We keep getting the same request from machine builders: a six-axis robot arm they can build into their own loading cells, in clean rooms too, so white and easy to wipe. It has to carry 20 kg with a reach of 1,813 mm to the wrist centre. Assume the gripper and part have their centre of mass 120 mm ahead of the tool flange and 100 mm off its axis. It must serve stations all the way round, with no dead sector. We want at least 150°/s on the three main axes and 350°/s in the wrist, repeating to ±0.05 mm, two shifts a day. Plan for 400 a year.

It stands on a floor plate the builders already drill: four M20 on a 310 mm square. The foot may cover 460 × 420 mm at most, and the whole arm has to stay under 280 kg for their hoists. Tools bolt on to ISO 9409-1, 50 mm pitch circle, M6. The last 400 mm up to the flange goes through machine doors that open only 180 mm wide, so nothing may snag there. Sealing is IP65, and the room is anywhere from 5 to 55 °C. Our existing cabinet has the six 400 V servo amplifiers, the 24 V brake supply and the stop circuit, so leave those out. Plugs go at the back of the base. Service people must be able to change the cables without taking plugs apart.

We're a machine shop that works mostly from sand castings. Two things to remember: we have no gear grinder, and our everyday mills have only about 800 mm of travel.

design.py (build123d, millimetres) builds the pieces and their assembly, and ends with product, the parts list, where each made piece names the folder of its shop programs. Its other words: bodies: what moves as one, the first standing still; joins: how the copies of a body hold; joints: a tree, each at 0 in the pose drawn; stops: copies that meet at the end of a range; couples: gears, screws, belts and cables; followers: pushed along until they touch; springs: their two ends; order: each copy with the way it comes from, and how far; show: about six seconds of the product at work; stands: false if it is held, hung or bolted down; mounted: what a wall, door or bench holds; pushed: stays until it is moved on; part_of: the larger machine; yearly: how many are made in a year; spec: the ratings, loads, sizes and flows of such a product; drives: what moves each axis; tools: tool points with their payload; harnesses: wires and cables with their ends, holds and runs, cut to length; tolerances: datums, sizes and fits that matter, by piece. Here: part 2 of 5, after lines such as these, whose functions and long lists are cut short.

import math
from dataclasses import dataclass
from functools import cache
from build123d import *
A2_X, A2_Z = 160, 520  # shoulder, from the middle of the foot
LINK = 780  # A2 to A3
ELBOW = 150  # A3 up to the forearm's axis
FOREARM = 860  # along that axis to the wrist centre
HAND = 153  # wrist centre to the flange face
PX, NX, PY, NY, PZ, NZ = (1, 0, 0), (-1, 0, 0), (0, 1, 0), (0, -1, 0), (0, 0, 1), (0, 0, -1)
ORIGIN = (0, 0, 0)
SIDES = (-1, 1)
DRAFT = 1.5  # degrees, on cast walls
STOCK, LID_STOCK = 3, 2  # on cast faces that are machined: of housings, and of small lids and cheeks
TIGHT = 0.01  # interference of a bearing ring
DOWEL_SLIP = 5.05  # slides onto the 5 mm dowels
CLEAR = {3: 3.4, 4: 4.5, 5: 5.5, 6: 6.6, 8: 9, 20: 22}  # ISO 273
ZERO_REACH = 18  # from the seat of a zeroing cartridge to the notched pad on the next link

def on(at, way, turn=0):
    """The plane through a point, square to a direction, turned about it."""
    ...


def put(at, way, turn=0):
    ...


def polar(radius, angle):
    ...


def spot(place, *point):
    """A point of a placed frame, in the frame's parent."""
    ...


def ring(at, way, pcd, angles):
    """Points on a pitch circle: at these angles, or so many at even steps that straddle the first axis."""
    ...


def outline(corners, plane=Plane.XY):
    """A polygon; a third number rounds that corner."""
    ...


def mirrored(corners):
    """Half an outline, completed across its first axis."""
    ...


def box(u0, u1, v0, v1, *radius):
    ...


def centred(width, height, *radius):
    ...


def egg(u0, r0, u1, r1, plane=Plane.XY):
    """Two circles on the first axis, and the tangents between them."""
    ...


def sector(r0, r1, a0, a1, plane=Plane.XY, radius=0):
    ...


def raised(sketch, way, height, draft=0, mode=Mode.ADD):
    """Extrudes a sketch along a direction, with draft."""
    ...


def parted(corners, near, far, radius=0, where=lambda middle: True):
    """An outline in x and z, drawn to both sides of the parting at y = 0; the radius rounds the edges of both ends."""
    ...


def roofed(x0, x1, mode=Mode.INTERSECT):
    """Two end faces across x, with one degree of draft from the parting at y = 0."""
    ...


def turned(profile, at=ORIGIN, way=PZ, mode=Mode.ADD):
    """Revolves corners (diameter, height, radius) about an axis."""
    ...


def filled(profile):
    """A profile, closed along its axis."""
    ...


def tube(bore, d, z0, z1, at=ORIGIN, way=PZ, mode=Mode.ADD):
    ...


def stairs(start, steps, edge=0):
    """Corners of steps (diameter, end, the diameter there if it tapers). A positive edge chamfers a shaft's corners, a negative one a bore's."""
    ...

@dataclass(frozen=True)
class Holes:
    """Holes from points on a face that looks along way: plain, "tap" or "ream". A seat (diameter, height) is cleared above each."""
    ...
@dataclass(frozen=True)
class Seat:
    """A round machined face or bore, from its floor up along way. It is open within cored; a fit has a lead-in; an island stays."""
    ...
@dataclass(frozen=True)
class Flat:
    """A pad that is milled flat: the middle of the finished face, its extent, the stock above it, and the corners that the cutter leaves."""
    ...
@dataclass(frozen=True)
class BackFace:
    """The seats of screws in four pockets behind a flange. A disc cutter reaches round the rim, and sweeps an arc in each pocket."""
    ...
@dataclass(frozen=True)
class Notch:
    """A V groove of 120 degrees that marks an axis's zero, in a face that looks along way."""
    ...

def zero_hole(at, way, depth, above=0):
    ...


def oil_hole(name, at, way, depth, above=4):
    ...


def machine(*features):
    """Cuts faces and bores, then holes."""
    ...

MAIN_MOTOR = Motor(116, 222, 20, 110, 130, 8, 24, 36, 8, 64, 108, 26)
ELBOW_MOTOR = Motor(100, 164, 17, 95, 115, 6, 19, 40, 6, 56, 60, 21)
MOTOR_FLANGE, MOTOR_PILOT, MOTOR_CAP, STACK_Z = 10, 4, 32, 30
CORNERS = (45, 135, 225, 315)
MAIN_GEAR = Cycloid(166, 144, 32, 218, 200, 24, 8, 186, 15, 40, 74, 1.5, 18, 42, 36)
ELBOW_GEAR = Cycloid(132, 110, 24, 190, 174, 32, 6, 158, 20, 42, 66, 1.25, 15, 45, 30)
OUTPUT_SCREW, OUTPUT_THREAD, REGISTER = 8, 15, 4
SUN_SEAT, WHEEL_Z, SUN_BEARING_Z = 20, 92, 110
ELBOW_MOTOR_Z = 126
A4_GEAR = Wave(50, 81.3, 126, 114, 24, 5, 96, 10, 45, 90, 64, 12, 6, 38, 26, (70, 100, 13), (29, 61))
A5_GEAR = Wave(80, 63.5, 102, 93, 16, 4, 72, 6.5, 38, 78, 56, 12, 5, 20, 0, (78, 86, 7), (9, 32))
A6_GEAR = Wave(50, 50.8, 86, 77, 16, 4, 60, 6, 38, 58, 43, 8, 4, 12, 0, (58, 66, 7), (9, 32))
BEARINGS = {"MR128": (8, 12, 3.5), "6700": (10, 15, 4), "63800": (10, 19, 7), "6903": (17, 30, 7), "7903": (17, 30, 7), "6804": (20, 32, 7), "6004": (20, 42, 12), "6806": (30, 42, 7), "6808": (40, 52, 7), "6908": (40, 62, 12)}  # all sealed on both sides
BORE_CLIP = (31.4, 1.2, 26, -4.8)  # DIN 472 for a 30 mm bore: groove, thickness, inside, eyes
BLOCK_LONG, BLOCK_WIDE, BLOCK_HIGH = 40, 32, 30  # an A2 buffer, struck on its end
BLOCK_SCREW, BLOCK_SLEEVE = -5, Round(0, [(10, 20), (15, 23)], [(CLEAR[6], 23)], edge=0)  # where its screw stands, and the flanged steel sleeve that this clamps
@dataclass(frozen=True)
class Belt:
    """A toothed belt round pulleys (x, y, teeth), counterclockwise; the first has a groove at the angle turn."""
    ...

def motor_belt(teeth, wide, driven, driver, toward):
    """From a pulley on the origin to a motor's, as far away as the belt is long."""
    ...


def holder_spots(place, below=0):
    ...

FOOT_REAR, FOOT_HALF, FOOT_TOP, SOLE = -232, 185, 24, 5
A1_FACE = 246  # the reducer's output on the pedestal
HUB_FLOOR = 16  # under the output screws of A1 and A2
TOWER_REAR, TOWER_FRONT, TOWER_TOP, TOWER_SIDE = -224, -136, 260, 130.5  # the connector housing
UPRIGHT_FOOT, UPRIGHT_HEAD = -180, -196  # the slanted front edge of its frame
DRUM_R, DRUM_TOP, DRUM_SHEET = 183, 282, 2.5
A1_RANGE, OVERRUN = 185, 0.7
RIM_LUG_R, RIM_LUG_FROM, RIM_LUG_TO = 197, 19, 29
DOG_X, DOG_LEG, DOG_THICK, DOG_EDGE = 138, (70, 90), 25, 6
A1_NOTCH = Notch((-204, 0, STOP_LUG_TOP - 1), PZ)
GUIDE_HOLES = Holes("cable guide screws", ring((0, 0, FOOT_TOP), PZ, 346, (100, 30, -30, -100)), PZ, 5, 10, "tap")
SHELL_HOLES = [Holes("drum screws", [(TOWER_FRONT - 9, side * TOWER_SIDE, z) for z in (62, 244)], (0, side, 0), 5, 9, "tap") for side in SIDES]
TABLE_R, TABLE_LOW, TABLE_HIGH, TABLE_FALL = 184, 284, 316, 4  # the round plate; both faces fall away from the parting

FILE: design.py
FORK_PADS, FORK_FACE, FORK_SCREWS = (35, 78), 188, 55  # for the transport brackets
ZERO_EAR = [(-215, 293, 2), (-176, 293), (-176, 313), (-215, 313, 3)]  # holds the A1 cartridge over the lug
MAIN_MODULE, PINION_TEETH, WHEEL_TEETH = 1.5, 36, 50
MOTOR_OFFSET = MAIN_MODULE * (PINION_TEETH + WHEEL_TEETH) / 2
A1_SEAT, A1_MOTOR = A1_FACE + MAIN_GEAR.seat, 422
A2_FACE, A2_MOTOR = -112, 30
A2_SEAT = A2_FACE + MAIN_GEAR.seat
SHOULDER_AT = (A2_X, 0, A2_Z)
COLUMN_HUB = [(0, 300), (262, 300), (208, 326, 14), (194, 372, 16), (0, 382)]
SHOULDER = [(0, A2_SEAT - STOCK), (224, A2_SEAT - STOCK), (226, -64), (234, -61, 2), (236, -44, 20), (250, -22, 30), (252, 0), (250, 12, 10), (150, 22), (0, 22)]
NECK = [(-20, 330, 15), (92, 330, 20), (200, 416, 15), (190, 470, 20), (120, 620, 15), (72, 606, 15), (0, 430, 60), (-20, 404, 15)]
NECK_NEAR, NECK_FAR, NECK_WEB = 54, 24, 12
NECK_POCKET = [(8, 386, 8), (140, 386, 6), (75, 422, 60), (48, 450, 6), (21, 450, 6), (8, 420, 30)]
LIFTING_PAD = [(150, 560), (256, 560), (256, 630, 6), (150, 642)]
CRESCENT = (113, 150, 221, 259)  # backs the A2 buffers: radii and angles
CRESCENT_FACE, A2_BUFFER_R, A2_BUFFER_SPREAD = -106, 133, 23.5
A2_ZERO_R, A2_ZERO_ANGLE = 120, sum(CRESCENT[2:]) / 2
CRESCENT_GUSSET = [(96, 400), (110, 345, 4), (152, 379)]
PEDESTAL_STEPS = [(305, 399, 0), (390, 415, 5), (409, 426, 0)]  # under the A1 motor: from, to, and how far each is set in
A1_CHAMBER = [(180, 270), (180, 322), (168, 330), (164, A1_FACE + SUN_BEARING_Z, 10), (0, A1_FACE + SUN_BEARING_Z)]
A2_CHAMBER = [(180, -90), (180, -42), (214, -30, 8), (218, A2_FACE + SUN_BEARING_Z, 10), (0, A2_FACE + SUN_BEARING_Z)]
PINION_WAY, BEARING_WAY, PINION_WEB = 66, 76, 56  # as cored; the web holds the bearing behind the A1 pinion's teeth
CABLE_SLOT = (127, 166, 97, 151)
GAP_ANGLE, GAP_WIDE, GAP_SEAT = 129, 46, 311.5  # the slot is open to the rim, so that the cable set is laid in from the side
AT_GAP = Rot(0, 0, GAP_ANGLE) * Pos(0, 0, GAP_SEAT)
GAP_SPOTS = [(171, side * 32) for side in SIDES]
HOOD_SEAT, HOOD_HALF, HOOD_SPOTS = 314.5, 38, [(-173, side * 22) for side in SIDES]
DOG_SEAT, DOG_PIVOT = TABLE_HIGH, 24
LOOP_HEAD_R = 140  # the loop's upper clamp stands close to the pedestal, round which it draws the loop
LOOP_HEAD = Rot(0, 0, 80) * Pos(LOOP_HEAD_R, 0, 289) * Rot(0, 0, -90) * Rot(180, 0, 0)
RIB_TOP, RIBS = 322, [(-100, -80, -108), (44, -110, -158)]  # ribs under the conduit bracket: x, and the span in y that it lies on


def shoulder(y, back=0):
    return (A2_X - back, y, A2_Z)


def motor_seat(m, at, way, cored):
    pilot = Seat("motor pilot", spot(put(at, way), 0, 0, -MOTOR_PILOT - 1), way, m.pilot, MOTOR_PILOT + 1, cored, fit=True)
    return [pilot, Holes("motor screws", ring(at, way, m.pcd, CORNERS), way, m.screw, 2 * m.screw + 1, "tap")]


def case_seat(g, at, way, face, cored, stock=STOCK):
    pilot = g.length - g.seat
    return [
        Seat("reducer face", at, way, face, stock, cored),
        Seat("reducer pilot", spot(put(at, way), 0, 0, -pilot), way, g.pilot, pilot, cored, fit=True),
        Holes("reducer case screws", ring(at, way, g.case_pcd, g.case_screws), way, g.case_screw, 17, "tap"),
    ]


def clamp_pads(holes, shift, length, width):
    return [holes, *[Flat("clamp pad", tuple(Vector(at) + shift), holes.way, length, width, 4, 6.5) for at in holes.spots]]


def sun_bearing_seat(at, way):
    """The bearing comes pressed onto the sun shaft, and floats in this bore."""
    _, d, width = BEARINGS["6004"]
    return [Seat("sun bearing", spot(put(at, way), 0, 0, -width), way, d, width, fit=True), Seat("relief", spot(put(at, way), 0, 0, -width - 1), way, d - 6, 1)]


A1_CASE = case_seat(MAIN_GEAR, (0, 0, A1_SEAT), NZ, 222, 178, 6)
A2_CASE = case_seat(MAIN_GEAR, shoulder(A2_SEAT), NY, 225, 178, 8)
A1_MOTOR_SEAT = motor_seat(MAIN_MOTOR, (-MOTOR_OFFSET, 0, A1_MOTOR), PZ, BEARING_WAY - 2)
A1_PINION_SEAT = Seat("pinion bearing", (-MOTOR_OFFSET, 0, A1_FACE + SUN_BEARING_Z - 2), PZ, BEARINGS["6908"][1], 17, PINION_WEB - 2, fit=True)
A2_MOTOR_SEAT = motor_seat(MAIN_MOTOR, shoulder(A2_MOTOR, MOTOR_OFFSET), PY, PINION_WAY - 2)
A2_BUFFERS = [put(shoulder(CRESCENT_FACE + BLOCK_HIGH), NY, A2_ZERO_ANGLE + side * A2_BUFFER_SPREAD) * Pos(A2_BUFFER_R, 0) * Rot(0, 0, side * 90) for side in SIDES]
A2_BUFFER_SEATS = [Flat("buffer seat", spot(place, 4, 0, 0), NY, BLOCK_WIDE + 24, BLOCK_LONG + 8, BLOCK_HIGH + 1, 6.5, A2_ZERO_ANGLE + side * A2_BUFFER_SPREAD) for side, place in zip(SIDES, A2_BUFFERS)]
A2_BUFFER_HOLES = Holes("buffer screws", [spot(place, BLOCK_SCREW, 0, 0) for place in A2_BUFFERS], NY, 6, 14, "tap")
LOOP_HEAD_HOLES = Holes("loop holder screws", holder_spots(LOOP_HEAD, 20), PZ, CLEAR[6], 20, through=True, seat=(11, 7))
BRACKET_HOLES = Holes("bracket screws", [(x, end + 12, RIB_TOP) for x, _, end in RIBS] + [(RIBS[1][0], -124, RIB_TOP)], PZ, 6, 12, "tap")
GAP_HOLES = Holes("slot cover screws", [spot(AT_GAP, *at) for at in GAP_SPOTS], PZ, 6, 12, "tap")
HOOD_HOLES = Holes("hood screws", [(*at, HOOD_SEAT) for at in HOOD_SPOTS], PZ, 5, 10, "tap")
COLUMN_CLAMP = Holes("cable clamp screw", [(-88, 58, 388)], PY, 5, 10, "tap")  # below the pedestal's groove
COLUMN_OIL = [oil_hole("A1 oil filler", (20, 62, 372), PZ, 17, 6), oil_hole("A2 oil filler", (A2_X + 30, 18, A2_Z + 80), PY, 21), oil_hole("A2 oil drain", (A2_X + 30, 17, A2_Z - 88), PY, 20, 9)]
A1_ZERO = zero_hole(spot(Pos(A1_NOTCH.at), 0, 0, ZERO_REACH), PZ, 10.5, 12)
A2_NOTCH = Notch(*ring(shoulder(CRESCENT_FACE + 1), NY, 2 * A2_ZERO_R, [A2_ZERO_ANGLE]), NY, A2_ZERO_ANGLE)
COLUMN_CUTS = [
    *A1_CASE, *sun_bearing_seat((0, 0, A1_FACE + SUN_BEARING_Z), NZ),
    Seat("loop holder seat", spot(LOOP_HEAD, 0, 0, 0), NZ, 48, 4),
    Holes("dog pivot", [(DOG_X, 0, DOG_SEAT - 24)], NZ, DOG_PIVOT, 24, "ream", True, (DOG_PIVOT + 8, 9)), A1_ZERO,
    *A2_CASE, *sun_bearing_seat(shoulder(A2_FACE + SUN_BEARING_Z), NY), *A2_BUFFER_SEATS, A2_BUFFER_HOLES, Seat("zero pad", A2_NOTCH.at, NY, 20, 2), A2_NOTCH,
    Flat("A1 motor face", (-MOTOR_OFFSET, 0, A1_MOTOR), PZ, 124, 128, 6), *A1_MOTOR_SEAT, A1_PINION_SEAT,
    Flat("A2 motor face", shoulder(A2_MOTOR, MOTOR_OFFSET), PY, 126, 126, STOCK), *A2_MOTOR_SEAT,
    *[Flat("bracket rib", (x, (y0 + y1) / 2 - 1, RIB_TOP), PZ, 32, y0 - y1 + 2, 5) for x, y0, y1 in RIBS], BRACKET_HOLES, LOOP_HEAD_HOLES, *COLUMN_OIL,
    *clamp_pads(COLUMN_CLAMP, (-10, 0, 0), 42, 16),
    Flat("slot cover seat", spot(AT_GAP, 174, 0), PZ, 30, 86, 4, 6.5, GAP_ANGLE), GAP_HOLES,
    Flat("hood seat", (HOOD_SPOTS[0][0], 0, HOOD_SEAT), PZ, 32, 2 * HOOD_HALF + 12, 3, 6.5), HOOD_HOLES,
    *[Holes("transport screws", [(x, side * FORK_FACE, 300) for x in (-FORK_SCREWS, FORK_SCREWS)], (0, side, 0), 10, 18, "tap") for side in SIDES],
]


def dog_way():
    """The gap between the two lugs on the rim, in which the stop dog swings."""
    return sector(TABLE_R, RIM_LUG_R + 22, -RIM_LUG_FROM, RIM_LUG_FROM, Plane.XY.offset(TABLE_LOW - 1), 6.5)


def cable_slot():
    with BuildSketch(Plane.XY.offset(TABLE_LOW - 1)) as slot:
        add(sector(*CABLE_SLOT, radius=16))
        with Locations(polar(TABLE_R - 8, GAP_ANGLE)):
            RectangleRounded(56, GAP_WIDE, 11, rotation=GAP_ANGLE)
        fillet(slot.vertices().sort_by_distance((*polar(CABLE_SLOT[1], GAP_ANGLE), 0))[:2], 4)
    return slot.sketch


@cache
def column_body():
    with BuildPart() as hub:
        turned(COLUMN_HUB)
        parted(NECK, NECK_NEAR, NECK_FAR, 10)
        fillet(hub.edges(Select.NEW), 12)
    with BuildPart() as column:
        with BuildSketch(Plane.XY.offset(TABLE_LOW)):
            Circle(TABLE_R - 0.5)
            inside, outside = FORK_PADS
            add(outline(mirrored([(outside + 5, 0), (outside, FORK_FACE, 2), (inside, FORK_FACE, 2), (inside - 5, 0)])))
            mirror(about=Plane.YZ)
            add(sector(100, RIM_LUG_R, -RIM_LUG_TO, RIM_LUG_TO, radius=3))
        extrude(amount=TABLE_HIGH - TABLE_LOW)
        edge = FORK_FACE + 1
        lens = [(0, TABLE_LOW), (edge, TABLE_LOW + TABLE_FALL), (edge, TABLE_HIGH - TABLE_FALL), (0, TABLE_HIGH), (-edge, TABLE_HIGH - TABLE_FALL), (-edge, TABLE_LOW + TABLE_FALL)]
        raised(outline(lens, Plane.YZ.offset(-200)), PX, 400, mode=Mode.INTERSECT)
        turned([(0, A1_SEAT - 4), (218, A1_SEAT - 1), (230, 292), (0, 292)])
        add(hub.part)
        half = MAIN_MOTOR.side / 2 + 1
        for z0, z1, less in PEDESTAL_STEPS:
            parted(box(less - MOTOR_OFFSET - half - 2, half + 2 - less - MOTOR_OFFSET, z0, z1), half - less, half - less, 10, lambda middle: z0 + 3 < middle.Z < z1 - 3)
        turned(SHOULDER, SHOULDER_AT, PY)
        raised(outline(box(-half - 2, half + 2, -half - 2, half + 2, 10), on(shoulder(0, MOTOR_OFFSET), PY)), PY, A2_MOTOR + STOCK, DRAFT)
        parted(LIFTING_PAD, 24, 10, 4, lambda middle: middle.X > 160 and middle.Z > 570)
        parted(ZERO_EAR, 12, 12)
        raised(sector(CRESCENT[0] - 3, CRESCENT[1] + 3, CRESCENT[2] - 13, CRESCENT[3] + 13, on(SHOULDER_AT, NY), 12), NY, -CRESCENT_FACE - BLOCK_HIGH + 2, DRAFT)
        raised(sector(CRESCENT[0] + 2, CRESCENT[1] - 1, *CRESCENT[2:], on(shoulder(-70), NY), 3), NY, -CRESCENT_FACE - 70, DRAFT)
        raised(outline(CRESCENT_GUSSET, Plane.XZ), NY, -CRESCENT_FACE - BLOCK_HIGH - 1, DRAFT)
        for x, _, end in RIBS:
            raised(outline(box(x - 15, x + 15, 300, RIB_TOP + 6), Plane.XZ), NY, -end, DRAFT)
    return column.part


@cache
def column_rooms():
    low, high = A1_PINION_SEAT.at[2] + 1, A1_PINION_SEAT.at[2] + A1_PINION_SEAT.height
    web = [(90, low, 3), (PINION_WEB, low), (PINION_WEB, high), (90, high, 3)]
    with BuildPart() as rooms:
        turned([(0, A1_CHAMBER[0][1]), *A1_CHAMBER])
        turned([(0, 334), (90, 334, 8), *web, (90, 400, 6), (BEARING_WAY, 404), (BEARING_WAY, A1_MOTOR + 10), (0, A1_MOTOR + 10)], (-MOTOR_OFFSET, 0, 0))
        turned([(0, A2_CHAMBER[0][1]), *A2_CHAMBER], SHOULDER_AT, PY)
        tube(0, PINION_WAY, -20, A2_MOTOR + 10, shoulder(0, MOTOR_OFFSET), PY)
        tube(0, 58, A1_FACE + SUN_BEARING_Z, 378, mode=Mode.SUBTRACT)  # boss of the sun bearing
        for way, depth in ((NY, NECK_NEAR + NECK_FAR - NECK_WEB), (PY, 30)):
            raised(outline(NECK_POCKET, Plane.XZ.offset(-NECK_FAR)), way, depth, 2)
    return rooms.part


def make_column():
    with BuildPart() as column:
        add(column_body())
        add(column_rooms(), mode=Mode.SUBTRACT)
        raised(dog_way(), PZ, 40, mode=Mode.SUBTRACT)
        raised(cable_slot(), PZ, 36, mode=Mode.SUBTRACT)
        machine(*COLUMN_CUTS)
    return column.part


# ---------------------------------------------------------------- link arm: A2 at the origin, A3 on the x axis
A3_FACE, ELBOW_FLOOR = -104, 16
LINK_R2, LINK_R3, LINK_WALL = 92, 74, 7
LINK_WAIST = [(100, 80), (205, 64), (310, 52), (420, 46), (525, 48), (620, 57), (700, 66)]  # x, half width
LINK_OUTER = [(-100, -184), (0, -210), (100, -233), (205, -250), (310, -261), (420, -264), (525, -256), (620, -237), (700, -212), (780, -181), (860, -144)]  # x, y of the ridge
LINK_INNER = [(-100, -122), (0, -131), (100, -141), (205, -149), (420, -154), (525, -150), (620, -142), (700, -135), (780, -127), (860, -118)]
LINK_CROWN, LINK_EDGE = 0.08, 6  # fall of the outer face from its ridge; radius of the long edges
LINK_MOUTHS = [(0, 82, 72, 45), (LINK - 68, 34, LINK, 64)]  # the conduit's two openings, each two circles
MOUTH_EDGE = 2.5  # their rims are round, as the conduit brushes them
LINK_PADS = [(172, -250, -232), (619, -243, -226)]  # x, outer face and inner face of the pads for the conduit's clamp and eye
BOW_TIE = mirrored([(4, 0, 6), (12, 24, 2), (-12, 24, 2), (-4, 0, 6)])
MOUTH_BOSSES, FLANK_PAD = [(684, -218, side * 50) for side in SIDES], (box(112, 140, -162, -143, 6), 81)
LINK_HOLDERS = [put((x, inner, 0), PY) for x, _, inner in LINK_PADS]
LINK_PAD_GRIP = 10
HOLDER_WAYS = [[(-70, 7, 0), (-40, 0, 0), (0, -120, 0)], [(-30, 0, 0), (-70, -10, 0), (-250, 0, 0), (-60, 6, 0), (-50, 0, 0), (-55, 5, 0), (-45, 0, 0), (0, -120, 0)]]  # from each pad out through the lower mouth
A2_RANGE = (-65, 185)  # of the link arm above the horizontal
STOP_RIB = (114, 143, -78)  # meets the A2 buffers: from, to, face
RIB_END = Rot(0, 0, 180 - (A2_RANGE[1] - A2_RANGE[0]) / 2 - OVERRUN - A2_BUFFER_SPREAD) * Pos(A2_BUFFER_R, -BLOCK_LONG / 2)  # slanted to lie flat on them
A3_RANGE, ELBOW_STOP_ANGLE, ELBOW_STOP_SEAT = (-175, 138), 270, -98  # of the forearm from the link arm; of the A3 stop from the forearm, and its face
HORN_ANGLE, HORN_R, HORN_HALF, HORN_TAPER = ELBOW_STOP_ANGLE - 180 + sum(A3_RANGE) / 2, 85.5, 11, 20  # on the A3 hub, meets the A3 buffers
HORN_FLANKS = [Pos(HORN_R, side * HORN_HALF) * Rot(0, 0, -side * HORN_TAPER) for side in SIDES]
A3_NOTCH, A3_ZERO_ANGLE = Notch((0, -126, 136), NY, 90), 145  # on the arm housing; where its cartridge stands on the link arm

A2_OUTPUT_HOLES = Holes("A2 output screws", ring((0, A2_FACE, 0), PY, MAIN_GEAR.output_pcd, MAIN_GEAR.output_screws), PY, CLEAR[8], HUB_FLOOR + STOCK, through=True)
A3_OUTPUT_HOLES = Holes("A3 output screws", ring((LINK, A3_FACE, 0), PY, ELBOW_GEAR.output_pcd, ELBOW_GEAR.output_screws), PY, CLEAR[8], ELBOW_FLOOR + STOCK, through=True)
LINK_HOLDER_HOLES = [Holes("holder screws", holder_spots(place, LINK_PAD_GRIP), NY, CLEAR[6], LINK_PAD_GRIP, through=True, seat=(11, 9)) for place in LINK_HOLDERS]
A2_ZERO = zero_hole((-A2_ZERO_R, A2_NOTCH.at[1] - ZERO_REACH, 0), NY, 10, 11)
A3_ZERO = zero_hole(*ring((LINK, A3_NOTCH.at[1] - ZERO_REACH, 0), NY, 2 * A3_NOTCH.at[2], [A3_ZERO_ANGLE]), NY, 11.5, 5)
HUB_LAND, HUB_RELIEF = 23, 0.5  # the ground ring that a reducer bears on, and the step down within it
LINK_HUBS = [
    Seat("A2 hub face", (0, A2_FACE + REGISTER, 0), PY, 186, STOCK + 2),
    Seat("A2 output register", (0, A2_FACE, 0), PY, MAIN_GEAR.output, REGISTER, fit=True),
    Seat("A2 hub relief", (0, A2_FACE - HUB_RELIEF, 0), PY, MAIN_GEAR.output - 2 * HUB_LAND, 2 * HUB_RELIEF),
    Seat("A3 hub face", (LINK, A3_FACE + REGISTER, 0), PY, 150, STOCK + 2),
    Seat("A3 output register", (LINK, A3_FACE, 0), PY, ELBOW_GEAR.output, REGISTER, fit=True),
    Seat("A3 hub relief", (LINK, A3_FACE - HUB_RELIEF, 0), PY, ELBOW_GEAR.output - 2 * HUB_LAND, 2 * HUB_RELIEF),
]
LINK_CUTS = [
    *LINK_HUBS, A2_OUTPUT_HOLES, A3_OUTPUT_HOLES,
    Seat("A2 screw seat", (0, A2_FACE - HUB_FLOOR, 0), NY, 163, STOCK + 1, island=122),
    Seat("A3 screw seat", (LINK, A3_FACE - ELBOW_FLOOR, 0), NY, 127, STOCK + 1, island=86),
    *LINK_HOLDER_HOLES, A2_ZERO, A3_ZERO,
]


def link_beam(less):
    """The waisted plan, cut to the bowed side view; less is the wall."""
    r2, r3 = LINK_R2 - less, LINK_R3 - less
    low, high = Vector(polar(r2, 83)), Vector(LINK, 0) + Vector(polar(r3, 96))
    with BuildPart() as beam:
        with BuildSketch(Plane.XZ.offset(100)):
            with BuildLine():
                edge = Spline(low, *[(x, half - less) for x, half in LINK_WAIST], high, tangents=[polar(1, -7), polar(1, 6)])
                mirror(edge, Plane.XZ)
                ThreePointArc(high, (LINK + r3, 0), (high.X, -high.Y))
                ThreePointArc(low, (-r2, 0), (low.X, -low.Y))
            make_face()
        extrude(amount=200, dir=NY)
        for z in (-100, 0, 100):
            with BuildSketch(Plane.XY.offset(z)):
                with BuildLine():
                    outer = Spline(*[(x, y + less + LINK_CROWN * abs(z)) for x, y in LINK_OUTER])
                    inner = Spline(*[(x, y - less - abs(z) * math.tan(math.radians(DRAFT))) for x, y in LINK_INNER])
                    Line(outer @ 0, inner @ 0)
                    Line(outer @ 1, inner @ 1)
                make_face()
        loft(ruled=True, mode=Mode.INTERSECT)
        if less:
            raised(outline(box(40, LINK - 40, -300, 0), Plane.XY.offset(-100)), PZ, 200, mode=Mode.INTERSECT)
        fillet([edge for edge in beam.edges() if abs((edge @ 0.5).Z) > 1 and abs((edge % 0.5).X) > 0.1], LINK_EDGE)
    return beam.part


def across(corners, half):
    """An outline in x and y, drawn to both sides of the parting at z = 0."""
    for way in (PZ, NZ):
        raised(outline(corners), way, half, DRAFT)


@cache
def link_body():
    x0, x1, face = STOP_RIB
    with BuildPart() as rib:
        across([(x0 - 4, -150), (x1 + 4, -150), (x1, face, 4), (x0, face, 4)], 70)
        raised(outline(mirrored([spot(RIB_END, u, 0)[:2] for u in (30, -30)]), Plane.XZ), NY, 160, mode=Mode.INTERSECT)
    with BuildPart() as link:
        add(link_beam(0))
        for x, r, face, root in ((0, LINK_R2, A2_FACE, -160), (LINK, LINK_R3, A3_FACE, -138)):
            top = face + REGISTER + STOCK
            turned([(0, root), (2 * r - 2, root), (2 * r - 3, top + 2), (0, top + 2)], (x, 0, 0), PY)
            raised(outline(mirrored([(top + 1, 0), (top - 0.8, 100), (top + 5, 100)]), Plane.YZ.offset(x - r)), PX, 2 * r, mode=Mode.SUBTRACT)  # draft
        add(rib.part)
        horn = mirrored([(*spot(HORN_FLANKS[1], 11.5, 0, 0)[:2], 2), spot(HORN_FLANKS[1], -19, 0, 0)[:2]])
        raised(outline(horn, on((LINK, ELBOW_STOP_SEAT - 2, 0), NY, HORN_ANGLE)), NY, 28)
        x, y, z = A3_ZERO.spots[0]
        raised(outline(box(x - 14, x + 14, y - 5, y + 13, 4)), PZ, z + 11, DRAFT)
        loft([outline(box(x, -70, -133 + abs(z) / 30, -113 - abs(z) / 30, 3), Plane.XY.offset(z)).face() for x, z in ((-78, -46), (-132, -20), (-136, 0), (-132, 20), (-78, 46))], ruled=True)  # zeroing lug
        for x, face, _ in LINK_PADS:
            raised(outline(BOW_TIE, on((x, face + 12, 0), NY)), NY, 12, DRAFT)
        for at in MOUTH_BOSSES:
            turned([(0, -8), (14, -8), (11, 0, 2), (0, 0)], at, NY)
        across(*FLANK_PAD)
    return link.part


@cache
def link_room():
    with BuildPart() as room:
        add(link_beam(LINK_WALL))
        floor = A2_FACE - HUB_FLOOR - STOCK
        turned([(0, floor + 11), (70, floor + 11, 60), (120, floor), (164, floor), (164, -170), (0, -170)], ORIGIN, PY)
        floor = A3_FACE - ELBOW_FLOOR - STOCK
        turned([(0, floor - 8), (56, floor - 8, 30), (84, floor), (128, floor), (128, -160), (0, -160)], (LINK, 0, 0), PY)
        for mouth, y in zip(LINK_MOUTHS, (170, 160)):
            raised(egg(*mouth, Plane.XZ.offset(y)), NY, 250 - y)
        for x, face, inner in LINK_PADS:
            raised(outline(box(x - 14, x + 14, -25, 25, 5), Plane.XZ.offset(-inner)), NY, inner - face, mode=Mode.SUBTRACT)
    return room.part


def link_half(keep):
    """One side of the parting, with the rims of its mouths rounded."""
    with BuildPart() as half:
        add(link_body())
        add(link_room(), mode=Mode.SUBTRACT)
        split(bisect_by=Plane.XY, keep=keep)
        for mouth in LINK_MOUTHS:
            rim = egg(*mouth).face().outer_wire()
            fillet([edge for edge in half.edges().filter_by(GeomType.BSPLINE) if all(rim.distance_to((p.X, p.Z, 0)) < 0.01 for p in edge.positions((0.1, 0.5, 0.9)))], MOUTH_EDGE)
    return half.part


@cache
def link_casting():
    with BuildPart() as link:
        for keep in (Keep.TOP, Keep.BOTTOM):
            add(link_half(keep))
    return link.part


def make_link_arm():
    with BuildPart() as link:
        add(link_casting())
        machine(*LINK_CUTS)
    return link.part


# ---------------------------------------------------------------- arm housing: A3 at the origin, the forearm along x
ARM_REAR, ARM_FRONT, ARM_WALL, MOTOR_PLATE = -10, 316, 6, 12
ARM_FLANGE, ARM_FLANGE_D, ARM_PCD, ARM_SPIGOT = 12, 137, 118, 104
BEAM = [  # x; half width and height of the side crease; half width, top and bottom of the shoulders; crown; keel; corner radius
    (ARM_REAR - 5, 126, -14, 122, 26, -48, 48, -54, 12),
    (60, 119, -11, 114, 31, -50, 52, -57, 14),
    (130, 103, -8, 97, 40, -55, 57, -62, 18),
    (200, 85, -4, 78, 50, -59, 62, -66, 26),
    (258, 73, -1, 62, 55, -58, 67, -68, 38),
    (ARM_FRONT - ARM_FLANGE + 1, 70, 0, 51, 51, -51, 70, -70, 50),
]
A3_SEAT, A3_MOTOR = A3_FACE + ELBOW_GEAR.seat, A3_FACE + ELBOW_MOTOR_Z
ELBOW_BARREL = [(0, A3_SEAT - STOCK), (190, A3_SEAT - STOCK), (191, -50), (198, -47, 2), (202, 0), (200, 18, 8), (150, A3_MOTOR + STOCK), (0, A3_MOTOR + STOCK)]
ELBOW_CHAMBER = [(152, -80), (152, -42), (180, -30, 6), (180, 2, 8), (60, 2), (60, 40)]  # the reducer's pilot bore runs out into it
SADDLE = [(-8, 40), (90, 8, 20), (162, 12, 28), (166, 72, 14), (190, 96), (-8, 104)]
DOWEL_ANGLE, SEAT_STOCK, POCKET_WASHER = 180, 2, (6.4, 12, 1.6)  # at both flanges of the forearm
ARM_POCKETS, POCKET_RIB = (260, ARM_FRONT - ARM_FLANGE - SEAT_STOCK, 102), 22  # from, to, floor diameter
FLANGE_ANGLES = [quarter + a for quarter in (0, 90, 180, 270) for a in (27, 45, 63)]
LOAD_RIBS, LOAD_RIB_HALF, LOAD_SCREWS = [(38, 66), (182, 68)], 23, 15  # x and top of the ribs for an extra load
SIDE_PAD, SIDE_PAD_Z, SIDE_PAD_XS = -90, ELBOW - 27, (183, 206, 227, 252)
CROSS_WALL = (61, 73)
SADDLE_RIB = (170, 180)  # a ring rib in the beam carries the saddle's toe into the side walls
WRIST_MOTOR_DROP = 8.5  # degrees: the outer motors lie below the forearm's axis
A4_BELT = motor_belt(60, 12, 32, 20, -WRIST_MOTOR_DROP)
A5_BELT = motor_belt(64, 9, 30, 30, 180 + WRIST_MOTOR_DROP)
A4_BEARING_X = 60
HATCH_X, HATCH_Y, HATCH_Z, HATCH_TILT, HATCH_ROOF = 30.5, 68, 44, 10, 8  # one over each belt and its motor pulley, to guide it on and gauge its tension
HATCH, HATCH_WAY, HATCH_SPOTS = (52, 86, 6), (38, 58, 6.5), [(i * 16, j * 36) for i in SIDES for j in SIDES]
MOTOR_PLATE_SPOTS = [(0, -42), *[(side * y, z) for side in SIDES for y, z in ((42, 30), (41, -44), (72, 27.5))]]
MOTOR_PLATE_PINS = [(-55, 29), (20, -44)]


def on_axis(x, y=0, z=0):
    return (x, y, ELBOW + z)


def hatch_cuts(place, side):
    """A seat that sinks the cover into the beam's slope and runs out at its edge, the opening, and the threads."""
    way = tuple(Plane(place).z_dir)
    return [
        Flat("belt cover seat", spot(place, 0, side * 10), way, HATCH[0] + 1, HATCH[1] + 21, 10, 6.5),
        Flat("hatch", spot(place, 0, 0, -HATCH_ROOF - 1), way, *HATCH_WAY[:2], HATCH_ROOF + 1, HATCH_WAY[2]),
        Holes("belt cover screws", [spot(place, *at) for at in HATCH_SPOTS], way, 5, HATCH_ROOF + 1, "tap", True),
    ]


A3_CASE = case_seat(ELBOW_GEAR, (0, A3_SEAT, 0), NY, 192, 150)
A3_MOTOR_SEAT = motor_seat(ELBOW_MOTOR, (0, A3_MOTOR, 0), PY, 58)
ARM_FLANGE_HOLES = Holes("A4 housing screws", ring(on_axis(ARM_FRONT), PX, ARM_PCD, FLANGE_ANGLES), PX, CLEAR[6], ARM_FLANGE, through=True)
ARM_DOWEL = Holes("dowel", ring(on_axis(ARM_FRONT), PX, ARM_PCD, [DOWEL_ANGLE]), PX, 5, 6, "ream")
SIDE_PAD_HOLES = Holes("side pad screws", [(x, SIDE_PAD, SIDE_PAD_Z) for x in SIDE_PAD_XS], NY, 6, 12, "tap")
MOTOR_PLATE_HOLES = Holes("motor plate screws", [on_axis(ARM_REAR, *at) for at in MOTOR_PLATE_SPOTS], NX, 5, 11, "tap")
MOTOR_PLATE_DOWELS = Holes("dowels", [on_axis(ARM_REAR, *at) for at in MOTOR_PLATE_PINS], NX, 5, 6, "ream")
HATCHES = [Pos(on_axis(HATCH_X, 0, HATCH_Z)) * Rot(-side * HATCH_TILT, 0, 0) * Pos(0, side * HATCH_Y) for side in SIDES]
HATCH_CUTS = [hatch_cuts(place, side) for place, side in zip(HATCHES, SIDES)]
ARM_OIL = [oil_hole("A3 oil plug", (0, A3_MOTOR, side * 66), PY, 21) for side in SIDES]
ARM_CLAMPS = [Holes("cable clamp screw", [at], NZ, 5, 8.5, "tap") for at in ((67, 52, 97.5), (0, 52, 100))]
ARM_CUTS = [
    *[cut for holes in ARM_CLAMPS for cut in clamp_pads(holes, (0, 10, 0), 16, 42)],
    Seat("zero pad", A3_NOTCH.at, NY, 28, STOCK), A3_NOTCH,
    *A3_CASE, Flat("side pad", (218, SIDE_PAD, SIDE_PAD_Z), NY, 96, 26, 6, 6.5), SIDE_PAD_HOLES,
    Seat("A3 motor face", (0, A3_MOTOR, 0), PY, 180, STOCK, 58), *A3_MOTOR_SEAT, *ARM_OIL,
    Flat("rear face", on_axis(ARM_REAR, 0, -1.5), NX, 256, 106, 26), MOTOR_PLATE_HOLES, MOTOR_PLATE_DOWELS,
    Seat("shaft passage", on_axis(CROSS_WALL[1] + 1), NX, 38, 14, 32),
    Seat("A4 shaft bearing", on_axis(A4_BEARING_X + 7), NX, 42 - TIGHT, 6, 36, fit=True),
    *HATCH_CUTS[0], *HATCH_CUTS[1],
    Seat("front face", on_axis(ARM_FRONT), PX, 142, STOCK, 84),
    Seat("A4 housing register", on_axis(ARM_FRONT - REGISTER), PX, ARM_SPIGOT, REGISTER, 84, fit=True), BackFace(on_axis(ARM_FRONT - ARM_FLANGE), PX, ARM_PCD), ARM_FLANGE_HOLES, ARM_DOWEL,
    *[Flat("load rib", on_axis(x, 0, top), PZ, 16, 2 * LOAD_RIB_HALF, 2) for x, top in LOAD_RIBS],
    *[Holes("extra load", [on_axis(x, side * LOAD_SCREWS, top) for side in SIDES], PZ, 6, 9, "tap") for x, top in LOAD_RIBS],
]


def beam_corners(row, less=0):
    _, half, crease, edge, upper, lower, crown, keel, r = row
    side = [(edge - less, lower + less, r - less), (half - less, crease, r - less), (edge - less, upper - less, r - less)]
    return [(0, keel + less, r), *side, (0, crown - less, r), *[(-y, z, radius) for y, z, radius in side[::-1]]]


def beam_loft(less):
    loft([outline(beam_corners(row, less), on(on_axis(row[0]), PX)).face() for row in BEAM])


def screw_pockets(profile, at):
    """A groove round the x axis, less four ribs."""
    with BuildPart() as pockets:
        turned(profile, at, PX)
        for turn in (0, 90):
            rib = mirrored([(90, POCKET_RIB / 2 - 2), (0, POCKET_RIB / 2 + 2), (-90, POCKET_RIB / 2 - 2)])
            raised(outline(rib, on(at, PX, turn).offset(-1000)), PX, 2000, mode=Mode.SUBTRACT)
    add(pockets.part, mode=Mode.SUBTRACT)


def pulley_window(x):
    y, z = polar(115, -WRIST_MOTOR_DROP)
    return outline([(0, -29, 20), (y - 1, z - 28, 22), (y + 1, z + 28, 22), (0, 29.5, 20), (-y - 1, z + 28, 22), (1 - y, z - 28, 22)], on(on_axis(x), PX))

@cache
def arm_body():
    x0, x1, floor = ARM_POCKETS
    with BuildPart() as arm:
        beam_loft(0)
        roofed(ARM_REAR - STOCK - 1, 400)
        screw_pockets([(170, x0 - 2), (floor, x0, 5), (floor, x1), (170, x1), (170, x1 + 2), (180, x1 + 2), (180, x0 - 2)], on_axis(0))
        turned([(0, x1), (ARM_FLANGE_D, x1, 1.5), (ARM_FLANGE_D, ARM_FRONT + 5), (0, ARM_FRONT + 5)], on_axis(0), PX)
        roofed(-100, ARM_FRONT + STOCK)
        parted(SADDLE, 44, 16, 6, lambda middle: middle.X > 0 and middle.Z < 95)
        turned(ELBOW_BARREL, ORIGIN, PY)
        turned([(0, -6), (24, -6), (18, 2), (0, 2)], A3_NOTCH.at, NY)
        for x, top in LOAD_RIBS:
            parted([(x - 9, ELBOW + 42), (x + 9, ELBOW + 42), (x + 7, ELBOW + top + 2), (x - 7, ELBOW + top + 2)], LOAD_RIB_HALF, LOAD_RIB_HALF)
        raised(outline(box(172, 264, SIDE_PAD_Z - 12, SIDE_PAD_Z + 12, 6), Plane.XZ.offset(50)), NY, -SIDE_PAD - 48, DRAFT)
    return arm.part


@cache
def arm_rooms():
    ridge, eave = ELBOW + HATCH_Z - HATCH_ROOF / math.cos(math.radians(HATCH_TILT)), spot(HATCHES[1], 0, HATCH[1], -HATCH_ROOF)[1:]  # of the roof under the hatches
    with BuildPart() as rooms:
        beam_loft(ARM_WALL)
        for x0, x1 in ((-50, ARM_REAR + 18), CROSS_WALL, SADDLE_RIB, (ARM_POCKETS[0] - 10, 400)):
            raised(outline(box(-200, 200, 0, 300), Plane.YZ.offset(x0)), PX, x1 - x0, mode=Mode.SUBTRACT)
        raised(outline(box(172, 264, SIDE_PAD_Z - 10, SIDE_PAD_Z + 10, 6), Plane.XZ.offset(-SIDE_PAD - 19)), NY, 32, mode=Mode.SUBTRACT)
        raised(outline([(0, ridge), eave, (eave[0], 300), (-eave[0], 300), (-eave[0], eave[1])], Plane.YZ), PX, CROSS_WALL[0] + 1, mode=Mode.SUBTRACT)
        raised(pulley_window(ARM_REAR - 10), PX, 30)
        turned([(0, 50), *stairs(50, [(34, SADDLE_RIB[0] - 10), (88, ARM_FRONT + 10)]), (0, ARM_FRONT + 10)], on_axis(0), PX)
        turned(filled(ELBOW_CHAMBER), ORIGIN, PY)
    return rooms.part


def make_arm_housing():
    with BuildPart() as arm:
        add(arm_body())
        add(arm_rooms(), mode=Mode.SUBTRACT)
        machine(*ARM_CUTS)
    return arm.part


# ---------------------------------------------------------------- forearm tube: along x, from above A3
A4_FACE, COLLAR, COLLAR_D, COLLAR_FLANGE = 450, 705, 126, 10
A4_SEAT, TUBE_FLOOR = A4_FACE - A4_GEAR.seat, 12
TUBE_SKIN = [(124.5, A4_FACE - 8), (106, 534, 900), (95, 618, 80), (116, 662, 150), (COLLAR_D - 1, COLLAR - 6), (COLLAR_D - 1, COLLAR + 5)]
TUBE_ROOM = [(44, A4_FACE - 20), (44, A4_FACE + TUBE_FLOOR + 2), (107, A4_FACE + TUBE_FLOOR + 2, 6), (94, 534), (82, 618), (80, COLLAR + 20)]
TUBE_POCKETS = [(140, 658), (93, 660, 4), (93, COLLAR - COLLAR_FLANGE - SEAT_STOCK), (140, COLLAR - COLLAR_FLANGE - SEAT_STOCK)]
COLLAR_PCD, CARTRIDGE_D = 106, 86
A4_OUTPUT_HOLES = Holes("A4 output screws", ring((A4_FACE, 0, 0), NX, A4_GEAR.output_pcd, A4_GEAR.output_screws), NX, CLEAR[6], TUBE_FLOOR, through=True)
COLLAR_HOLES = Holes("wrist screws", ring((COLLAR, 0, 0), PX, COLLAR_PCD, FLANGE_ANGLES), PX, CLEAR[6], COLLAR_FLANGE, through=True)
COLLAR_DOWEL = Holes("dowel", ring((COLLAR, 0, 0), PX, COLLAR_PCD, [DOWEL_ANGLE]), PX, 5, 6, "ream")
A4_NOTCH = Notch((A4_FACE + 5, 60, 0), PY)
TUBE_CUTS = [
    Seat("rear face", (A4_FACE - 3, 0, 0), NX, 128, 4, 42),
    Seat("A4 output register", (A4_FACE, 0, 0), NX, A4_GEAR.output, 3, 42, fit=True),
    Seat("shaft passage", (A4_FACE + TUBE_FLOOR + 3, 0, 0), NX, 48, TUBE_FLOOR + 3, 42),
    Seat("seat of the screw heads", (A4_FACE + TUBE_FLOOR + 4, 0, 0), NX, 77, 4, 48, undercut=True), A4_OUTPUT_HOLES,
    Seat("collar face", (COLLAR, 0, 0), PX, 130, STOCK, 78),
    Seat("wrist register", (COLLAR - REGISTER, 0, 0), PX, CARTRIDGE_D, REGISTER, 78, fit=True), BackFace((COLLAR - COLLAR_FLANGE, 0, 0), PX, COLLAR_PCD), COLLAR_HOLES, COLLAR_DOWEL,
    Seat("zero pad", A4_NOTCH.at, PY, 34, STOCK), A4_NOTCH,
]


@cache
def tube_body():
    with BuildPart() as body:
        turned(filled(TUBE_SKIN), ORIGIN, PX)
        roofed(A4_FACE - 3 - STOCK, COLLAR + STOCK)
        screw_pockets(TUBE_POCKETS, ORIGIN)
    return body.part


@cache
def tube_room():
    with BuildPart() as room:
        turned(filled(TUBE_ROOM), ORIGIN, PX)
    return room.part


def make_forearm_tube():
    with BuildPart() as forearm:
        add(tube_body())
        add(tube_room(), mode=Mode.SUBTRACT)
        machine(*TUBE_CUTS)
    return forearm.part


# ---------------------------------------------------------------- wrist: its centre is the origin, A5 the y axis
WRIST_REAR = COLLAR - FOREARM
WRIST_NECK = [(COLLAR_D, WRIST_REAR - 5), (COLLAR_D, -142, 6), (80, -104, 50), (65, -66, 100), (63, -30)]
WRIST_SCOOP, SCOOP_FLOOR = box(-139, -106, 10, 43, 9), [(104, -142), (92, -134, 8), (88, -112), (88, -100)]
NECK_RIB = [(-143, 62), (-60, 34, 20), (-54, 28)]  # on both sides of the neck
A5_NOTCH = Notch((-66, 34, 0), PY)
HEAD_HALF, TRUNNION_END, WRIST_HALF = 32, 50, 78
WRIST_HEAD = [(44, -TRUNNION_END - 2), (46, -HEAD_HALF), (80, -HEAD_HALF, 6), (104, -14, 30), (106, 0), (102, HEAD_HALF + 2)]
NECK_ROOM = [(58, WRIST_REAR - 20), (58, -100), (50, -66), (42, -60), (42, -20)]
CARTRIDGE_NOSE, CARTRIDGE_FLANGE, CARTRIDGE_PCD = 48, 6, 70
CROSS_BEARING, CROSS_WAY, CHEEK_IN = 32, 28, 35  # the cross shafts' first bearing, the bore that their gears pass, the near cheek's inner face
A5_FACE = HEAD_HALF + A5_GEAR.seat
A6_FACE = HAND - 10
A6_SEAT = A6_FACE - A6_GEAR.seat
WRIST_BELT, WRIST_PULLEY_TEETH, IDLER_AT, IDLER_TEETH = 77, 20, (42, 7.8), 18
A6_BELT = Belt(51, 9, [(0, 0, WRIST_PULLEY_TEETH), (WRIST_BELT, 0, WRIST_PULLEY_TEETH), (*IDLER_AT, IDLER_TEETH)], 90)
COVER_SEAT = 69
COVER_GASKET, COVER_GAP, COVER_SPACER = 1.5, 1, 12  # closed-cell foam, squeezed to the spacer rings under the screws
COVER = mirrored([(118, 39, 30), (-48, 54, 38)])
COVER_SPOTS = [(32, -32), (32, 32)]
BELT_ROOM, GASKET_WINDOW = (mirrored([(111, 33, 24), (44, 39, 5), (42, boss, 8), (24, boss, 8), (22, 41, 5), (-41, 46, 31)]) for boss in (26, 23))
BRIDGE = mirrored([(A6_SEAT + 4, 44), (91, 44, 15), (44, 0, 23)])
BRIDGE_TOP = 44
CHEEK_SPOTS, CHEEK_PINS = [(66, 0), (80, -21), (80, 21), (87, 0)], [(73, -11), (73, 11)]
PLUG_TILT = (-143, 0, 0)
PLUG_WAY = spot(Rot(*PLUG_TILT).inverse(), *PZ)


def cross_shaft_bore(x, depth, cored):
    groove, thick, *_ = BORE_CLIP
    return [
        Seat("mitre gear passage", (x, depth, 0), NY, CROSS_WAY, TRUNNION_END + depth, cored),
        Seat("cross shaft bearings", (x, -CROSS_BEARING, 0), NY, 30, TRUNNION_END - CROSS_BEARING, CROSS_WAY, fit=True),
        Seat("circlip groove", (x, -CROSS_BEARING - 14, 0), NY, groove, thick + 0.1, 30, undercut=True),
    ]


def wave_seat(w, at, way, face, height, cored, tapped):
    return [
        Seat("reducer face", at, way, face, height, cored),
        Seat("reducer pilot", spot(put(at, way), 0, 0, -REGISTER), way, w.pilot, REGISTER, cored, fit=True),
        Holes("reducer case screws", ring(at, way, w.case_pcd, w.case_screws), way, w.case_screw, tapped, "tap"),
    ]


A5_CASE = wave_seat(A5_GEAR, (0, HEAD_HALF, 0), PY, 108, STOCK, 56, 13)  # two holes open onto the cartridge's nose; thread lock seals them
A6_CASE = wave_seat(A6_GEAR, (A6_SEAT, 0, 0), PX, A6_GEAR.case + 1, 14, 0, 10)
CARTRIDGE_HOLES = Holes("cartridge screws", ring((WRIST_REAR + CARTRIDGE_FLANGE, 0, 0), NX, CARTRIDGE_PCD, (0, 90, 180, 270)), NX, 4, 9, "tap")
WRIST_OIL = oil_hole("wrist oil plug", (8, -19, -44), PLUG_WAY, 22, 6)
WRIST_CUTS = [
    Seat("collar face", (WRIST_REAR, 0, 0), NX, 130, STOCK, 56),
    Seat("cartridge register", (WRIST_REAR + CARTRIDGE_FLANGE, 0, 0), NX, CARTRIDGE_D, CARTRIDGE_FLANGE, 56, fit=True),
    Seat("cartridge nose", (-40, 0, 0), NX, CARTRIDGE_NOSE, 26, 41),
    Holes("wrist screws", ring((WRIST_REAR, 0, 0), NX, COLLAR_PCD, FLANGE_ANGLES), NX, 6, 12, "tap", runout=2), CARTRIDGE_HOLES,
    Holes("dowel", ring((WRIST_REAR, 0, 0), NX, COLLAR_PCD, [DOWEL_ANGLE]), NX, DOWEL_SLIP, 7, "ream"),
    *A5_CASE, Seat("zero pad", A5_NOTCH.at, PY, 22, 8), A5_NOTCH,
    Seat("gear room", (0, -10, 0), PY, 70, HEAD_HALF + 10 - REGISTER, 56),
    Seat("trunnion end", (0, -TRUNNION_END, 0), NY, 50, 2),
    Seat("trunnion", (0, -CHEEK_IN, 0), NY, 66, TRUNNION_END - CHEEK_IN, island=40 + TIGHT),
    *cross_shaft_bore(0, -24, 0), WRIST_OIL,
]
COVER_HOLES = Holes("cover screws", [(x, -COVER_SEAT, z) for x, z in COVER_SPOTS], NY, 6, 13, "tap")
CHEEK_HOLES = Holes("cheek screws", [(x, BRIDGE_TOP, z) for x, z in CHEEK_SPOTS], PY, 6, 13, "tap")
CHEEK_DOWELS = Holes("dowels", [(x, BRIDGE_TOP, z) for x, z in CHEEK_PINS], PY, 5, 6, "ream")
ROLLER_THROW = 2  # the idler's eccentric, drawn half way through its travel
ROLLER_HOLE = Holes("tension roller", [(IDLER_AT[0] + ROLLER_THROW, 1 - TRUNNION_END, IDLER_AT[1])], NY, 4, 7.5, "tap")
SWIVEL_CUTS = [
    Flat("cover face", (35, -COVER_SEAT, 0), NY, 170, 110, 2), *cross_shaft_bore(WRIST_BELT, 0, 0), COVER_HOLES, Seat("idler seat", ROLLER_HOLE.spots[0], NY, 34, 3), ROLLER_HOLE,
    Flat("cheek face", (80, BRIDGE_TOP, 0), PY, 56, 92, 2), CHEEK_HOLES, CHEEK_DOWELS,
    Seat("trunnion passage", (0, -TRUNNION_END - 1, 0), PY, 48, TRUNNION_END + 1 - CHEEK_IN),
    Seat("support bearing", (0, -CHEEK_IN - 7.3, 0), PY, 52 - TIGHT, 7.3, 48, fit=True),
    Flat("bridge face", (A6_SEAT, 13, 0), PX, 70, 92, STOCK + 1),
    *A6_CASE, Seat("mitre gear room", (WRIST_BELT, 0, 0), PX, 32, A6_SEAT - REGISTER - WRIST_BELT),
]


@cache
def wrist_body():
    with BuildPart() as rib:
        parted(box(-150, -50, -11, 11), 64, 64)
        raised(outline(mirrored(NECK_RIB), Plane.XY.offset(-12)), PZ, 24, mode=Mode.INTERSECT)
    with BuildPart() as scoops:
        raised(outline(WRIST_SCOOP, Plane.XZ.offset(66)), PY, 62, 2)
        mirror(about=Plane.XY)
        mirror(about=Plane.XZ)
        turned(filled(SCOOP_FLOOR), ORIGIN, PX, Mode.SUBTRACT)
    with BuildPart() as body:
        turned(filled(WRIST_NECK), ORIGIN, PX)
        roofed(WRIST_REAR - STOCK, 0)
        add(scoops.part, mode=Mode.SUBTRACT)
        add(rib.part)
        turned(filled(WRIST_HEAD), ORIGIN, PY)
    return body.part


@cache
def wrist_room():
    with BuildPart() as room:
        turned(filled(NECK_ROOM), ORIGIN, PX)
        tube(0, 51, -42, -10, ORIGIN, PX)
        turned([(0, -26), (58, -26, 5), (58, HEAD_HALF + 10), (0, HEAD_HALF + 10)], ORIGIN, PY)
    return room.part


def make_wrist_housing():
    with BuildPart() as wrist:
        add(wrist_body())
        add(wrist_room(), mode=Mode.SUBTRACT)
        machine(*WRIST_CUTS)
    return wrist.part


@cache
def swivel_body():
    parting = Plane.XZ.offset(TRUNNION_END)
    with BuildPart() as nose:  # rounds the bridge's far corners off toward the A6 reducer
        turned([(91, A6_SEAT + 5), (96, A6_SEAT - 6, 20), (112, 84, 30), (116, 40), (160, 40), (160, A6_SEAT + 5)], ORIGIN, PX)
        split(bisect_by=Plane.XZ, keep=Keep.BOTTOM)
    with BuildPart() as body:
        raised(outline(COVER, parting), PY, TRUNNION_END - CHEEK_IN, DRAFT)
        fillet(body.edges().group_by(Axis.Y)[-1], 8)
        raised(outline(COVER, parting), NY, COVER_SEAT + 2 - TRUNNION_END, 1)
        raised(outline(BRIDGE, parting), PY, TRUNNION_END + BRIDGE_TOP + 2, 1)
        raised(outline(BRIDGE, parting), NY, 12, 30)
        add(nose.part, mode=Mode.SUBTRACT)
        raised(outline(BELT_ROOM, Plane.XZ.offset(COVER_SEAT + 2)), PY, COVER_SEAT + 2 - TRUNNION_END, 2, Mode.SUBTRACT)
    return body.part


def make_swivel_housing():
    with BuildPart() as swivel:
        add(swivel_body())
        machine(*SWIVEL_CUTS)
    return swivel.part


# ---------------------------------------------------------------- drum
DRUM_IN, DRUM_FOLD, DRUM_GAP = DRUM_R - DRUM_SHEET, 3, 0.1  # inner radius, radius of the fold, half the seam in degrees
DRUM_SWEEP = 180 - math.degrees(math.asin((TOWER_SIDE + DRUM_SHEET + DRUM_FOLD) / (DRUM_R + DRUM_FOLD)))
DRUM_LOW, FLAP_LOW, FLAP_TOP = FOOT_TOP + 0.5, FOOT_TOP + 3, TOWER_TOP - 3
FLAP_FOOT, FLAP_HEAD = UPRIGHT_FOOT + 2, UPRIGHT_HEAD + 2
STRIP = 6  # the strips that join the shells from inside
SEAM_STRIP, REAR_STRIP = (-7, 7, 34, DRUM_TOP - 2), (122, 238, TOWER_TOP + 1, DRUM_TOP)  # angles and heights
SEAM_SCREWS, REAR_SCREWS = [(4, 42), (4, 271)], [(129, 271)]  # angle and height, on each side
GUIDE_R, GUIDE_THICK, GUIDE_SPAN = (130, 180), 5, (-160, 116)


def drum_holes(screws, sides, r, d, kind="plain"):
    return [Holes("drum screw", [(*polar(r, side * a), z)], (*polar(1, side * a), 0), d, STRIP + 0.5, kind, True) for a, z in screws for side in sides]


def make_drum_shell(side):
    def at(r, a, centre=(0, 0)):
        u, v = polar(r, a)
        return centre[0] + u, side * (centre[1] + v)

    fold, back = polar(DRUM_R + DRUM_FOLD, DRUM_SWEEP), DRUM_SWEEP + 180
    with BuildPart() as shell:
        with BuildSketch(Plane.XY.offset(DRUM_LOW)):
            with BuildLine():
                for r, bend in ((DRUM_R, DRUM_FOLD), (DRUM_IN, DRUM_FOLD + DRUM_SHEET)):
                    ThreePointArc(at(r, DRUM_GAP), at(r, 90), at(r, DRUM_SWEEP))
                    ThreePointArc(at(bend, back, fold), at(bend, (back + 270) / 2, fold), at(bend, 270, fold))
                    Line(at(bend, 270, fold), (FLAP_HEAD, side * (fold[1] - bend)))
                Line(at(DRUM_R, DRUM_GAP), at(DRUM_IN, DRUM_GAP))
                Line((FLAP_HEAD, side * TOWER_SIDE), (FLAP_HEAD, side * (TOWER_SIDE + DRUM_SHEET)))
            make_face()
        extrude(amount=DRUM_TOP - DRUM_LOW, dir=PZ)
        for z0, z1 in ((DRUM_LOW, FLAP_LOW), (FLAP_TOP, DRUM_TOP)):  # the flap is lower than the shell
            raised(sector(170, 260, *sorted((side * (DRUM_SWEEP - 0.5), side * 170)), Plane.XY.offset(z0)), PZ, z1 - z0, mode=Mode.SUBTRACT)
        raised(outline([(FLAP_HEAD - 1, FLAP_LOW), (FLAP_FOOT, FLAP_LOW), (FLAP_HEAD, FLAP_TOP), (FLAP_HEAD - 1, FLAP_TOP)], Plane.XZ), (0, side, 0), 140, mode=Mode.SUBTRACT)
        machine(*drum_holes(SEAM_SCREWS + REAR_SCREWS, [side], DRUM_R, CLEAR[5]), Holes("flap screws", SHELL_HOLES[side > 0].spots, (0, -side, 0), CLEAR[5], DRUM_SHEET, through=True))
    return shell.part


def make_right_drum_shell():
    return make_drum_shell(-1)


def make_left_drum_shell():
    return make_drum_shell(1)


def make_drum_strip(span, screws):
    a0, a1, z0, z1 = span
    with BuildPart() as strip:
        raised(sector(DRUM_IN - STRIP, DRUM_IN, a0, a1, Plane.XY.offset(z0)), PZ, z1 - z0)
        machine(*drum_holes(screws, SIDES, DRUM_IN, 5, "tap"))
    return strip.part


def make_seam_strip():
    return make_drum_strip(SEAM_STRIP, SEAM_SCREWS)


def make_rear_strip():
    return make_drum_strip(REAR_STRIP, REAR_SCREWS)


def flat_piece(shape, thick, holes, windows=()):
    """A plate with round holes (diameter, places) and windows."""
    with BuildPart() as plate:
        with BuildSketch():
            add(shape)
            for window in windows:
                add(window, mode=Mode.SUBTRACT)
            for d, spots in holes:
                with Locations(*[at[:2] for at in spots]):
                    Circle(d / 2, mode=Mode.SUBTRACT)
        extrude(amount=thick, dir=PZ)
    return plate.part


def make_cable_guide():
    return flat_piece(sector(*GUIDE_R, *GUIDE_SPAN, radius=5), GUIDE_THICK, [(6, GUIDE_HOLES.spots)])


# ---------------------------------------------------------------- connector plate and converter box: x across the base, y up, z inward
# The converter is a sealed unit over a window; it draws out on its leads, whose screens end in the plugs' shells.
PLATE_THICK = 4
BOX_GASKET, BOX_GAP, BOX_FLOOR = 1, 0.8, 4  # the gasket free and squeezed
PLATE = box(-131, 131, 27.5, 258.5, 5)
BOX_AT, BOX_SIZE, BOX_EDGE = (-18, 146), (164, 96, 28), 3
BOX_OUTLINE, BOX_WINDOW = centred(*BOX_SIZE[:2], 6), centred(160, 92, 3)
BOX_SPOTS = [(i * 76, j * 42) for i in SIDES for j in SIDES]
BOX_ROOM = mirrored([(78, 36, 3.5), (70, 36, 4), (70, 44, 3.5), (-70, 44, 3.5), (-70, 36, 4), (-78, 36, 3.5)])
SOCKET_PLATE, SOCKET_PLATE_SPOTS = centred(182, 108, 4), [(i * 86, j * 35) for i in SIDES for j in SIDES]
MOTOR_SOCKET_AT, MOTOR_SOCKET, MOTOR_SOCKET_SCREWS = (30, 70), (82, 34), (103, 32)  # size 16 B bulkhead housing
SCREEN_CLAMP = 18  # on its back, grips the motor cables' screens
CABLE_GATE = 24  # the made-up connector goes out through the box's window, and its cables down this slot to their own
EARTH_AT, LEAD_CLAMP_AT = (-70, 66), (80, 150)
DATA_SOCKET_AT, BOARD_AT, MEMORY_AT = (10, 29), (0, -13), (-20, 30)  # from the middle of the box
RESOLVER_PITCH, RESOLVER_ROW, RESOLVER_THREAD, SIGNAL_CABLE = 22, -31, (15, 12, 1), 5.4  # IEC 61076-2-101 M12 sockets; their fixing thread, its length and pitch
RESOLVER_SPOTS = [((k - 2.5) * RESOLVER_PITCH, RESOLVER_ROW) for k in range(6)]
BOARD, BOARD_CORNER, BOARD_THICK, STANDOFF, STANDOFF_STUD = (136, 58), 5, 1.6, 6, 4
BOARD_SPOTS = [(side * 63, -24) for side in SIDES]
MEMORY_BOARD, MEMORY_CORNER, MEMORY_SPOTS = (44, 26), 2, [(-17, 0), (17, 0)]
BOARD_PLACES = [put((*at, -STANDOFF), NZ) for at in (BOARD_AT, MEMORY_AT)]


def shifted(spots, by):
    return [(c[0] + by[0], c[1] + by[1], *c[2:]) for c in spots]


SOCKET_SPOTS = shifted([(i * MOTOR_SOCKET_SCREWS[0] / 2, j * MOTOR_SOCKET_SCREWS[1] / 2) for i in SIDES for j in SIDES], MOTOR_SOCKET_AT)
